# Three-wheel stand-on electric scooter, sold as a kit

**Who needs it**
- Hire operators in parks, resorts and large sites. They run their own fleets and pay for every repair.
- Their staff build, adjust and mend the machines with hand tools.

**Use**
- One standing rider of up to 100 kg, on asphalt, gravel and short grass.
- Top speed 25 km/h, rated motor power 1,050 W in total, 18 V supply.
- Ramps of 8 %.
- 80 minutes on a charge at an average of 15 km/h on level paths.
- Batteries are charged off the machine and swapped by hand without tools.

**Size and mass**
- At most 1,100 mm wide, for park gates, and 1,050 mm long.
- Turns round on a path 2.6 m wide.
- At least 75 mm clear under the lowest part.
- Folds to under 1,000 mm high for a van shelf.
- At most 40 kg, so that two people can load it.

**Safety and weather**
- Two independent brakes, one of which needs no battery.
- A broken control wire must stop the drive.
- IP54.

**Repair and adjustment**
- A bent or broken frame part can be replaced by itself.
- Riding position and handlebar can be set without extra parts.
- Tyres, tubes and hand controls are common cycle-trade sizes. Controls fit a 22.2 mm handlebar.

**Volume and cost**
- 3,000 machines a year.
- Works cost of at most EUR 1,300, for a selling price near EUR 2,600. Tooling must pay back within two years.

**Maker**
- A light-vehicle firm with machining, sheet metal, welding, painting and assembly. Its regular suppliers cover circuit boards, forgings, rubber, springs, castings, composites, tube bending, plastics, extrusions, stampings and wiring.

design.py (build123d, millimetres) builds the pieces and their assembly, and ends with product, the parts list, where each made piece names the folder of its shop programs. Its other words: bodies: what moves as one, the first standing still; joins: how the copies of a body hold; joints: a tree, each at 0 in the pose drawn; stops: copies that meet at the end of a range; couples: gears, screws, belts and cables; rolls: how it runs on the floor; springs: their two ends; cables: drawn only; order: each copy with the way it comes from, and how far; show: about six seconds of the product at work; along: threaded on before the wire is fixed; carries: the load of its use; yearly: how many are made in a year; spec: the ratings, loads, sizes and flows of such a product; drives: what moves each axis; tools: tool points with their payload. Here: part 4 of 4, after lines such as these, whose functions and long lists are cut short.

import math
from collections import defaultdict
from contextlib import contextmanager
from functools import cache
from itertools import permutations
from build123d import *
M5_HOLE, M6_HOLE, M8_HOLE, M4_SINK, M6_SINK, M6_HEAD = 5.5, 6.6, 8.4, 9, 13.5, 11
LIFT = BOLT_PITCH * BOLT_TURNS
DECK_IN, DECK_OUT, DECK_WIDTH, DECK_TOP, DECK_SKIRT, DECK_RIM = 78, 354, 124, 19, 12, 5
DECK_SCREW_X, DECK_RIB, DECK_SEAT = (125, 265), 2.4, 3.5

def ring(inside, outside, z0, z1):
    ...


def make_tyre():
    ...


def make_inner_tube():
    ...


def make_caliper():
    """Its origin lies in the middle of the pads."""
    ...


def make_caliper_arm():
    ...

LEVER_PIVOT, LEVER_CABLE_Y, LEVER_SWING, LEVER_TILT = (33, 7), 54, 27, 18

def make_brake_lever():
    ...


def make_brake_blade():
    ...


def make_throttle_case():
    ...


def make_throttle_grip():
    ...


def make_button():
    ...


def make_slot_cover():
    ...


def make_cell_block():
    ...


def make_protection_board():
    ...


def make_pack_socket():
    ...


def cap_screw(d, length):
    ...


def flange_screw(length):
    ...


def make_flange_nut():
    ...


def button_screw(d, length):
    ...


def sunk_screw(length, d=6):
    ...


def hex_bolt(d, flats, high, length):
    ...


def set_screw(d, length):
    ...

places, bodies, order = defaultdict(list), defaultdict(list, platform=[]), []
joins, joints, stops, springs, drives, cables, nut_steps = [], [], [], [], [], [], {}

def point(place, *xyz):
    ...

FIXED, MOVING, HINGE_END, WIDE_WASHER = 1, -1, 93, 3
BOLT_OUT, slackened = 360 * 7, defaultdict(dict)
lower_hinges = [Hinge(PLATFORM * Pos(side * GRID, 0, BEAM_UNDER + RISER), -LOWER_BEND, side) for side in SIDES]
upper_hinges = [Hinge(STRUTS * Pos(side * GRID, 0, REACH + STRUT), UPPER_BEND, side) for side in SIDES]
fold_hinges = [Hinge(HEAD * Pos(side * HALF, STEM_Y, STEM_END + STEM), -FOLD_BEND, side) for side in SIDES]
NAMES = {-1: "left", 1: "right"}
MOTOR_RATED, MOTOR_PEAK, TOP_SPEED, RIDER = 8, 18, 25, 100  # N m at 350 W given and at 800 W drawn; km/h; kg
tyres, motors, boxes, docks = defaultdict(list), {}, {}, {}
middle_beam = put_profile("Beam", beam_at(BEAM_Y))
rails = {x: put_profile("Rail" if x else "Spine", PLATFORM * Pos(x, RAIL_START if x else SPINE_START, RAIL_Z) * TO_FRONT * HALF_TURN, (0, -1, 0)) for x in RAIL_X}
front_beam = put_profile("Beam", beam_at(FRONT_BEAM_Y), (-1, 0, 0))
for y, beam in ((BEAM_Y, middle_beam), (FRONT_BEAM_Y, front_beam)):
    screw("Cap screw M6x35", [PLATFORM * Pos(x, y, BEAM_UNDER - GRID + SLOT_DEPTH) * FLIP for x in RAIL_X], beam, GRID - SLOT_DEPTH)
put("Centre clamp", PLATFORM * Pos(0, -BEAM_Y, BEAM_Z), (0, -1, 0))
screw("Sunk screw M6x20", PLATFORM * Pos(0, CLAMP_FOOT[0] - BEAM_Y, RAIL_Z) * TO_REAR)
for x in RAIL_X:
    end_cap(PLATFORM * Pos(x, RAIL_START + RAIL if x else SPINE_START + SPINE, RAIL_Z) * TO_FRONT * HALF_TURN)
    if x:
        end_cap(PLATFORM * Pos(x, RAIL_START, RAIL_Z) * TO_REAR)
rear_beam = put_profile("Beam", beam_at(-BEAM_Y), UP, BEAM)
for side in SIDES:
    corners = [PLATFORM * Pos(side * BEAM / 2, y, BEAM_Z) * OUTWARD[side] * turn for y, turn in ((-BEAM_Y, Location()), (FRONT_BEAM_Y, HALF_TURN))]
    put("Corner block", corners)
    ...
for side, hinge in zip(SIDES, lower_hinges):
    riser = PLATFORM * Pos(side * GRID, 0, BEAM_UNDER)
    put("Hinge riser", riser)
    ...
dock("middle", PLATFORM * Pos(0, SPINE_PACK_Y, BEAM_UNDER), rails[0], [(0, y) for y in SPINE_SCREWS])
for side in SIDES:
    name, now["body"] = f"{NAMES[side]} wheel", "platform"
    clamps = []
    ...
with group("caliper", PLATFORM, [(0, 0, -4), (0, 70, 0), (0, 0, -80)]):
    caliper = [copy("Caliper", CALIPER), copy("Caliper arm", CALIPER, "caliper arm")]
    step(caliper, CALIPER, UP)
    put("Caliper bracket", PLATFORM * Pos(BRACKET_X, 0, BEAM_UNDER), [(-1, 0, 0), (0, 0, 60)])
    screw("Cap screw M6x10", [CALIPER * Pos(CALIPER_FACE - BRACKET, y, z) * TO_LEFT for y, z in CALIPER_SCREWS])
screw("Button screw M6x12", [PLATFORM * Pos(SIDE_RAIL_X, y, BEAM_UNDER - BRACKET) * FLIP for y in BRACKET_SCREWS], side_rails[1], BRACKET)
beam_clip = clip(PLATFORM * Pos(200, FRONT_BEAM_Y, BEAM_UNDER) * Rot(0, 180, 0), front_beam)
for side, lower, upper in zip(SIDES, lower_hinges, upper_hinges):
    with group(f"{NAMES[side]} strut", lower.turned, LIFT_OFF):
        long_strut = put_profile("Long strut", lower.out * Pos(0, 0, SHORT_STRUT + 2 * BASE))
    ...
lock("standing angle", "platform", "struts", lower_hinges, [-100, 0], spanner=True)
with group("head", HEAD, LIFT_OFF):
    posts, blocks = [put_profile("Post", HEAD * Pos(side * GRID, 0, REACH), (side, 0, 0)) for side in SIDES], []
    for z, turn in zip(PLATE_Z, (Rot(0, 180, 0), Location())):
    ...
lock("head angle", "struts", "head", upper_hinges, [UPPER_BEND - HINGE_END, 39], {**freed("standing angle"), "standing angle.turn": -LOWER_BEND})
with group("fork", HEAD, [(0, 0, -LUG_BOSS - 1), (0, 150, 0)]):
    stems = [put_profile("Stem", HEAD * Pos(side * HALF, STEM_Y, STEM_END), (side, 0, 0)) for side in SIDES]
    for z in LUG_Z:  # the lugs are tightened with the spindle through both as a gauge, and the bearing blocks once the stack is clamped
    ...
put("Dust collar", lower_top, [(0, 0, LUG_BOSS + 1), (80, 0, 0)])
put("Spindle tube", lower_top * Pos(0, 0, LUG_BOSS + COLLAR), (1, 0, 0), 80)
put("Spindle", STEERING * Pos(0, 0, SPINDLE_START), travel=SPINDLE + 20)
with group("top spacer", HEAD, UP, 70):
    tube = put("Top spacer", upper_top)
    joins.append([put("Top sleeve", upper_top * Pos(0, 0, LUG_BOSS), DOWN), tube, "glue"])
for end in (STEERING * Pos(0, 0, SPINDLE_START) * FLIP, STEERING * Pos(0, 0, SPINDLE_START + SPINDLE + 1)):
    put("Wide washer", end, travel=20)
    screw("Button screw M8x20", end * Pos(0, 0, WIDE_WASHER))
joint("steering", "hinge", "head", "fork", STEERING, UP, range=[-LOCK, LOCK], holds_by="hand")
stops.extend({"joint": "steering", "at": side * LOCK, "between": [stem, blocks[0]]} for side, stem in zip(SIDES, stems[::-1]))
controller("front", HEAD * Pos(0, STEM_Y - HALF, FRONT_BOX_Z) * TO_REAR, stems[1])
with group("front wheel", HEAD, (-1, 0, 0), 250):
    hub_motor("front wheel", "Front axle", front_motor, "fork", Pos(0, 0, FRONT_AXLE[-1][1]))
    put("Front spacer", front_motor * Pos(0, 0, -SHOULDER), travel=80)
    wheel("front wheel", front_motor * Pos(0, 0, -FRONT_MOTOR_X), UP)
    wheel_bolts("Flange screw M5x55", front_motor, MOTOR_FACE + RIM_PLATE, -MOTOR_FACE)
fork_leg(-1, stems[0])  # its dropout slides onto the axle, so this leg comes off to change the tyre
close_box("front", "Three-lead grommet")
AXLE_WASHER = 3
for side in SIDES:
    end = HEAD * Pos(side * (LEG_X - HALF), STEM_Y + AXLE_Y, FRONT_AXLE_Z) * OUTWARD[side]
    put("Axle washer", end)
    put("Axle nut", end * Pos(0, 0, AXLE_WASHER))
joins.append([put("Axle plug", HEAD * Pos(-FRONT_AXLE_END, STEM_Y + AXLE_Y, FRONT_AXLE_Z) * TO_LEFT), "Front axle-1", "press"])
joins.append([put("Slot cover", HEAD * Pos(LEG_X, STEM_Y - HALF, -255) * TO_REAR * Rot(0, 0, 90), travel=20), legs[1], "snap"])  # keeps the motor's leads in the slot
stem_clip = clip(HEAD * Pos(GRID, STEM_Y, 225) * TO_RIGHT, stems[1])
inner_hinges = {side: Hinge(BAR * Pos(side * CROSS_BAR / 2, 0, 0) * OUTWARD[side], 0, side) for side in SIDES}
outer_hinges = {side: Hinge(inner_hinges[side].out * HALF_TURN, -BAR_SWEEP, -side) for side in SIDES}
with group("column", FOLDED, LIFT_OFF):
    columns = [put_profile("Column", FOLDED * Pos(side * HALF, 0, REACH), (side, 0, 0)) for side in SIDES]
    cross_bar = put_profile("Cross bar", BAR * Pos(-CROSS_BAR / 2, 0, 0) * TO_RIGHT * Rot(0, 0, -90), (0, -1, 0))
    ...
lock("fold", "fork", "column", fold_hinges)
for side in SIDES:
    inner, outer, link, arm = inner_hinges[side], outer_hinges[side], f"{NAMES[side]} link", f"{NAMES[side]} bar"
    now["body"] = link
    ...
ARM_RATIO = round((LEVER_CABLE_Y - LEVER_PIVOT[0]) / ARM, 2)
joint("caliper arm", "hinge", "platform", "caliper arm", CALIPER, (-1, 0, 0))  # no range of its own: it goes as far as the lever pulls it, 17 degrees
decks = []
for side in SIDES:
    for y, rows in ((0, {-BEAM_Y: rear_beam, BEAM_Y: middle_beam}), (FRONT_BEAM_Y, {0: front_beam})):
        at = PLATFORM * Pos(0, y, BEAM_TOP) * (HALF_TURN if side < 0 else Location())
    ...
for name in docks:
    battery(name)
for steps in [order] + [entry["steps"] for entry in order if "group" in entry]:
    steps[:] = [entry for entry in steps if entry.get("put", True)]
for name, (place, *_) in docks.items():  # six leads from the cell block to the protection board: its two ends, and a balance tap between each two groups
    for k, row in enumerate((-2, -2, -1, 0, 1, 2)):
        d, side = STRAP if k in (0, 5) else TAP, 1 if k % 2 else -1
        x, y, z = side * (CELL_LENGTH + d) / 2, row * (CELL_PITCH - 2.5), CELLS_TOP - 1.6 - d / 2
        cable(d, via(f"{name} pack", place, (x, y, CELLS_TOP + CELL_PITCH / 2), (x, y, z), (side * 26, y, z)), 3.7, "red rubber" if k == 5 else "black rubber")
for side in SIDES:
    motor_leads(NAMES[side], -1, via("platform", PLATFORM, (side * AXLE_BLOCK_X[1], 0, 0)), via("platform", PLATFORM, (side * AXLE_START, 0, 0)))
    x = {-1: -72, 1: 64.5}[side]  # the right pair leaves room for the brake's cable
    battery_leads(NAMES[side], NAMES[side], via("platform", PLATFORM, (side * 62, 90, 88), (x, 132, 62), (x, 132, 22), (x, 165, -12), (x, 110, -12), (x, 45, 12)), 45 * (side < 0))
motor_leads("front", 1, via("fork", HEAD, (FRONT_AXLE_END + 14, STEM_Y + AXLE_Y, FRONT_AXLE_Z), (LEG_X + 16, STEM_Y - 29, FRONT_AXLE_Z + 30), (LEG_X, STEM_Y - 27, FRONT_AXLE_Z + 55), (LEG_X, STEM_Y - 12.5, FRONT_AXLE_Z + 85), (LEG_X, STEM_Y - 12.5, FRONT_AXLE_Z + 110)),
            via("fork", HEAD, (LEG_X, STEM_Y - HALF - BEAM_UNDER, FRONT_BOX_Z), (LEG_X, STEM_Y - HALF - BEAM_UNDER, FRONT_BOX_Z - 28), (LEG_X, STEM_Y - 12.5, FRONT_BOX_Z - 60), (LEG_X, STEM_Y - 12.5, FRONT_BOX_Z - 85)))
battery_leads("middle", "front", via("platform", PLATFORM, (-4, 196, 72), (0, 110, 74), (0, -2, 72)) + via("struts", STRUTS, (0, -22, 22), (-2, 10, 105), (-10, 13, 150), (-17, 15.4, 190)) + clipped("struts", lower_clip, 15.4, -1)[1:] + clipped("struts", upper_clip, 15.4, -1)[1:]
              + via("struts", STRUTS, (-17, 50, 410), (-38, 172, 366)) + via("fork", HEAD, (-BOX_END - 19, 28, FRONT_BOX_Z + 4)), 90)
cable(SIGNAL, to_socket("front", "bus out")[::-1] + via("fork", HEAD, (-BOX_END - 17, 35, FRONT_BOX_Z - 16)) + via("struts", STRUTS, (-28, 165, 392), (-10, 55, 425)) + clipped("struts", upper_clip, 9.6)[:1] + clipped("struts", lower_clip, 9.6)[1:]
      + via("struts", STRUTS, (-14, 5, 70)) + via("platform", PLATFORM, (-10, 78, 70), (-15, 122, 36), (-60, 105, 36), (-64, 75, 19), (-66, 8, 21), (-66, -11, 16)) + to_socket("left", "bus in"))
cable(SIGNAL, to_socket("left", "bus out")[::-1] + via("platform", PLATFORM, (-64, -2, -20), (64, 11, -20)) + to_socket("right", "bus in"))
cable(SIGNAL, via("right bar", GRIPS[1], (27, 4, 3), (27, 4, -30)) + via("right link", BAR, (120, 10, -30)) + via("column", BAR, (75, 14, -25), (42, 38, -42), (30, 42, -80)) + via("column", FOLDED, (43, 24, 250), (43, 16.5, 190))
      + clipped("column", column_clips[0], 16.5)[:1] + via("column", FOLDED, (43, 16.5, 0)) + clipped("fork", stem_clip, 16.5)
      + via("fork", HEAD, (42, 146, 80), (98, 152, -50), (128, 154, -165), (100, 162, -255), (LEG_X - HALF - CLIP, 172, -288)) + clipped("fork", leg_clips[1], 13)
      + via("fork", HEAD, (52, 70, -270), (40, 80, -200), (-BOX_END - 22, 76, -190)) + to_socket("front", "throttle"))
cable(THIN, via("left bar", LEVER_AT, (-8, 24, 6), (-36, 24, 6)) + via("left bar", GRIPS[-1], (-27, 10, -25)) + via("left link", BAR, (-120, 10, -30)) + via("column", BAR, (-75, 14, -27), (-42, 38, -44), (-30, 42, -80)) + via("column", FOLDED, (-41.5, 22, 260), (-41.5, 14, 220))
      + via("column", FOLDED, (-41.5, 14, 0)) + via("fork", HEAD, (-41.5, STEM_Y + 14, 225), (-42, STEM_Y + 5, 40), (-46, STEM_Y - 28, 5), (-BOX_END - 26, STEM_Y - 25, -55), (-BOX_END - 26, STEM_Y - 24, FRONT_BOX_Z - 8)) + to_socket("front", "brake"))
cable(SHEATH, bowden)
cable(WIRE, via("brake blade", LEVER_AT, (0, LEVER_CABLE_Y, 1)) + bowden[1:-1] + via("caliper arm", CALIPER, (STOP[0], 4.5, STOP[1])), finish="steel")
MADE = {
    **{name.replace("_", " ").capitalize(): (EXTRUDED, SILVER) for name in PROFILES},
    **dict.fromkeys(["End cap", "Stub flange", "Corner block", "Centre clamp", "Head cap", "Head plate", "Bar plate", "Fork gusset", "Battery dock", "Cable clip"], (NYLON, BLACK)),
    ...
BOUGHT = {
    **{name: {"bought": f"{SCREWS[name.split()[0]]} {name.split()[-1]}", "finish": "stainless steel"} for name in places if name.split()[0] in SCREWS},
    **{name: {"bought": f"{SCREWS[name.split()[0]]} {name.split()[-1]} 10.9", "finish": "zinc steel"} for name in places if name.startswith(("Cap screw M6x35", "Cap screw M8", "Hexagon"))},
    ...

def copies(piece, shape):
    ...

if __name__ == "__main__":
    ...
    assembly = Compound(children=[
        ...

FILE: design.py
        *copies("Inner tube", make_inner_tube()),  # Inner tube
        *copies("Tyre", make_tyre()),  # Tyre
        *copies("Flange nut M5", make_flange_nut()),  # Flange nut M5
        *copies("Caliper", make_caliper()),  # Caliper
        *copies("Caliper arm", make_caliper_arm()),  # Caliper arm
        *copies("Wide washer", ring(M8_HOLE, 30, 0, WIDE_WASHER)),  # Wide washer
        *copies("Axle washer", ring(17, 30, 0, AXLE_WASHER)),  # Axle washer
        *copies("Slot cover", make_slot_cover()),  # Slot cover
        *copies("Brake lever", make_brake_lever()),  # Brake lever
        *copies("Brake blade", make_brake_blade()),  # Brake blade
        *copies("Throttle case", make_throttle_case()),  # Throttle case
        *copies("Throttle grip", make_throttle_grip()),  # Throttle grip
        *copies("Green button", make_button()),  # Green button
        *copies("Red button", make_button()),  # Red button
        *copies("Cell block", make_cell_block()),  # Cell block
        *copies("Protection board", make_protection_board()),  # Protection board
        *copies("Pack socket", make_pack_socket()),  # Pack socket
        *copies("Button screw M5x40", button_screw(5, 40)),  # Button screw M5x40
        *copies("Button screw M5x45", button_screw(5, 45)),  # Button screw M5x45
        *copies("Button screw M6x12", button_screw(6, 12)),  # Button screw M6x12
        *copies("Button screw M6x16", button_screw(6, 16)),  # Button screw M6x16
        *copies("Button screw M8x20", button_screw(8, 20)),  # Button screw M8x20
        *copies("Cap screw M3x6", cap_screw(3, 6)),  # Cap screw M3x6
        *copies("Cap screw M3x8", cap_screw(3, 8)),  # Cap screw M3x8
        *copies("Cap screw M4x12", cap_screw(4, 12)),  # Cap screw M4x12
        *copies("Cap screw M6x10", cap_screw(6, 10)),  # Cap screw M6x10
        *copies("Cap screw M6x16", cap_screw(6, 16)),  # Cap screw M6x16
        *copies("Cap screw M6x25", cap_screw(6, 25)),  # Cap screw M6x25
        *copies("Cap screw M6x35", cap_screw(6, 35)),  # Cap screw M6x35
        *copies("Cap screw M6x45", cap_screw(6, 45)),  # Cap screw M6x45
        *copies("Cap screw M6x55", cap_screw(6, 55)),  # Cap screw M6x55
        *copies("Cap screw M8x20", cap_screw(8, 20)),  # Cap screw M8x20
        *copies("Cap screw M8x25", cap_screw(8, 25)),  # Cap screw M8x25
        *copies("Cap screw M8x30", cap_screw(8, 30)),  # Cap screw M8x30
        *copies("Cap screw M8x150", cap_screw(8, 150)),  # Cap screw M8x150
        *copies("Hexagon bolt M8x40", hex_bolt(8, 13, 5.3, 40)),  # Hexagon bolt M8x40
        *copies("Flange screw M5x55", flange_screw(55)),  # Flange screw M5x55
        *copies("Flange screw M5x60", flange_screw(60)),  # Flange screw M5x60
        *copies("Set screw M4x10", set_screw(4, 10)),  # Set screw M4x10
        *copies("Sunk screw M4x10", sunk_screw(10, 4)),  # Sunk screw M4x10
        *copies("Sunk screw M6x12", sunk_screw(12)),  # Sunk screw M6x12
        *copies("Sunk screw M6x16", sunk_screw(16)),  # Sunk screw M6x16
        *copies("Sunk screw M6x20", sunk_screw(20)),  # Sunk screw M6x20
        *copies("Sunk screw M6x25", sunk_screw(25)),  # Sunk screw M6x25
        *copies("Sunk screw M6x35", sunk_screw(35)),  # Sunk screw M6x35
        *copies("Sunk screw M6x60", sunk_screw(60)),  # Sunk screw M6x60
    ])

product = {
    "name": "Three-wheel electric scooter kit",
    "yearly": 3000,
    "pieces": {**{name: {"folder": name.lower().replace(" ", "_"), "material": material, "finish": finish} for name, (material, finish) in MADE.items()}, **BOUGHT},
    "bodies": dict(bodies),
    "joins": joins,
    "joints": joints,
    "stops": stops,
    "springs": springs,
    "drives": drives,
    "couples": [{"follows": "caliper arm", "drive": "brake", "ratio": ARM_RATIO, "cable": True}],
    "rolls": {"along": [0, 1, 0], "wheels": [[name, *names] for name, names in tyres.items()]},
    "cables": cables,
    "order": order,
    # Each foot stands with its heel on a rear deck and its ball on the front one.
    "tools": [{"on": deck, "at": point(place, sum(DECK_SCREW_X) / 2, 0, DECK_TOP), "payload_kg": RIDER / len(decks)} for deck, place in zip(decks, places["Deck pad"])],
    "carries": [{"on": decks, "newtons": 10 * RIDER}],
    "show": [
        {"move": {"throttle": 50, "roll": 400}, "seconds": 0.8},
        {"move": {"steering": 30, "roll": 900}, "seconds": 0.7, "steady": True},
        {"move": {"steering": -30, "roll": 1600}, "seconds": 1, "steady": True},
        {"move": {"steering": 0, "throttle": 0, "brake": LEVER_SWING, "roll": 1900}, "seconds": 0.8},
        {"move": {"brake": 0, **{bolt: turns for bolts in slackened.values() for bolt, turns in bolts.items()}}, "seconds": 0.4},
        {"move": {f"{name}.slide": LIFT for name in slackened}, "seconds": 0.2},
        {"move": {"standing angle.turn": -5, "head angle.turn": 12}, "seconds": 0.6},
        {"move": {"standing angle.turn": 0, "head angle.turn": 0, **{f"{side} {which} hinge.turn": -45 for side in NAMES.values() for which in ("inner", "outer")}}, "seconds": 0.8},
        {"move": {"fold.turn": -105}, "seconds": 1.2},
    ],
    "spec": {"grams": 34000, "size": [960, 930, 1240], "volts": 18, "watts": 1050, "ip": 54,
             "loads": [{"joint": "brake", "newtons": 100}, *({"joint": name, "newton_metres": MOTOR_PEAK} for name in tyres)]},
}
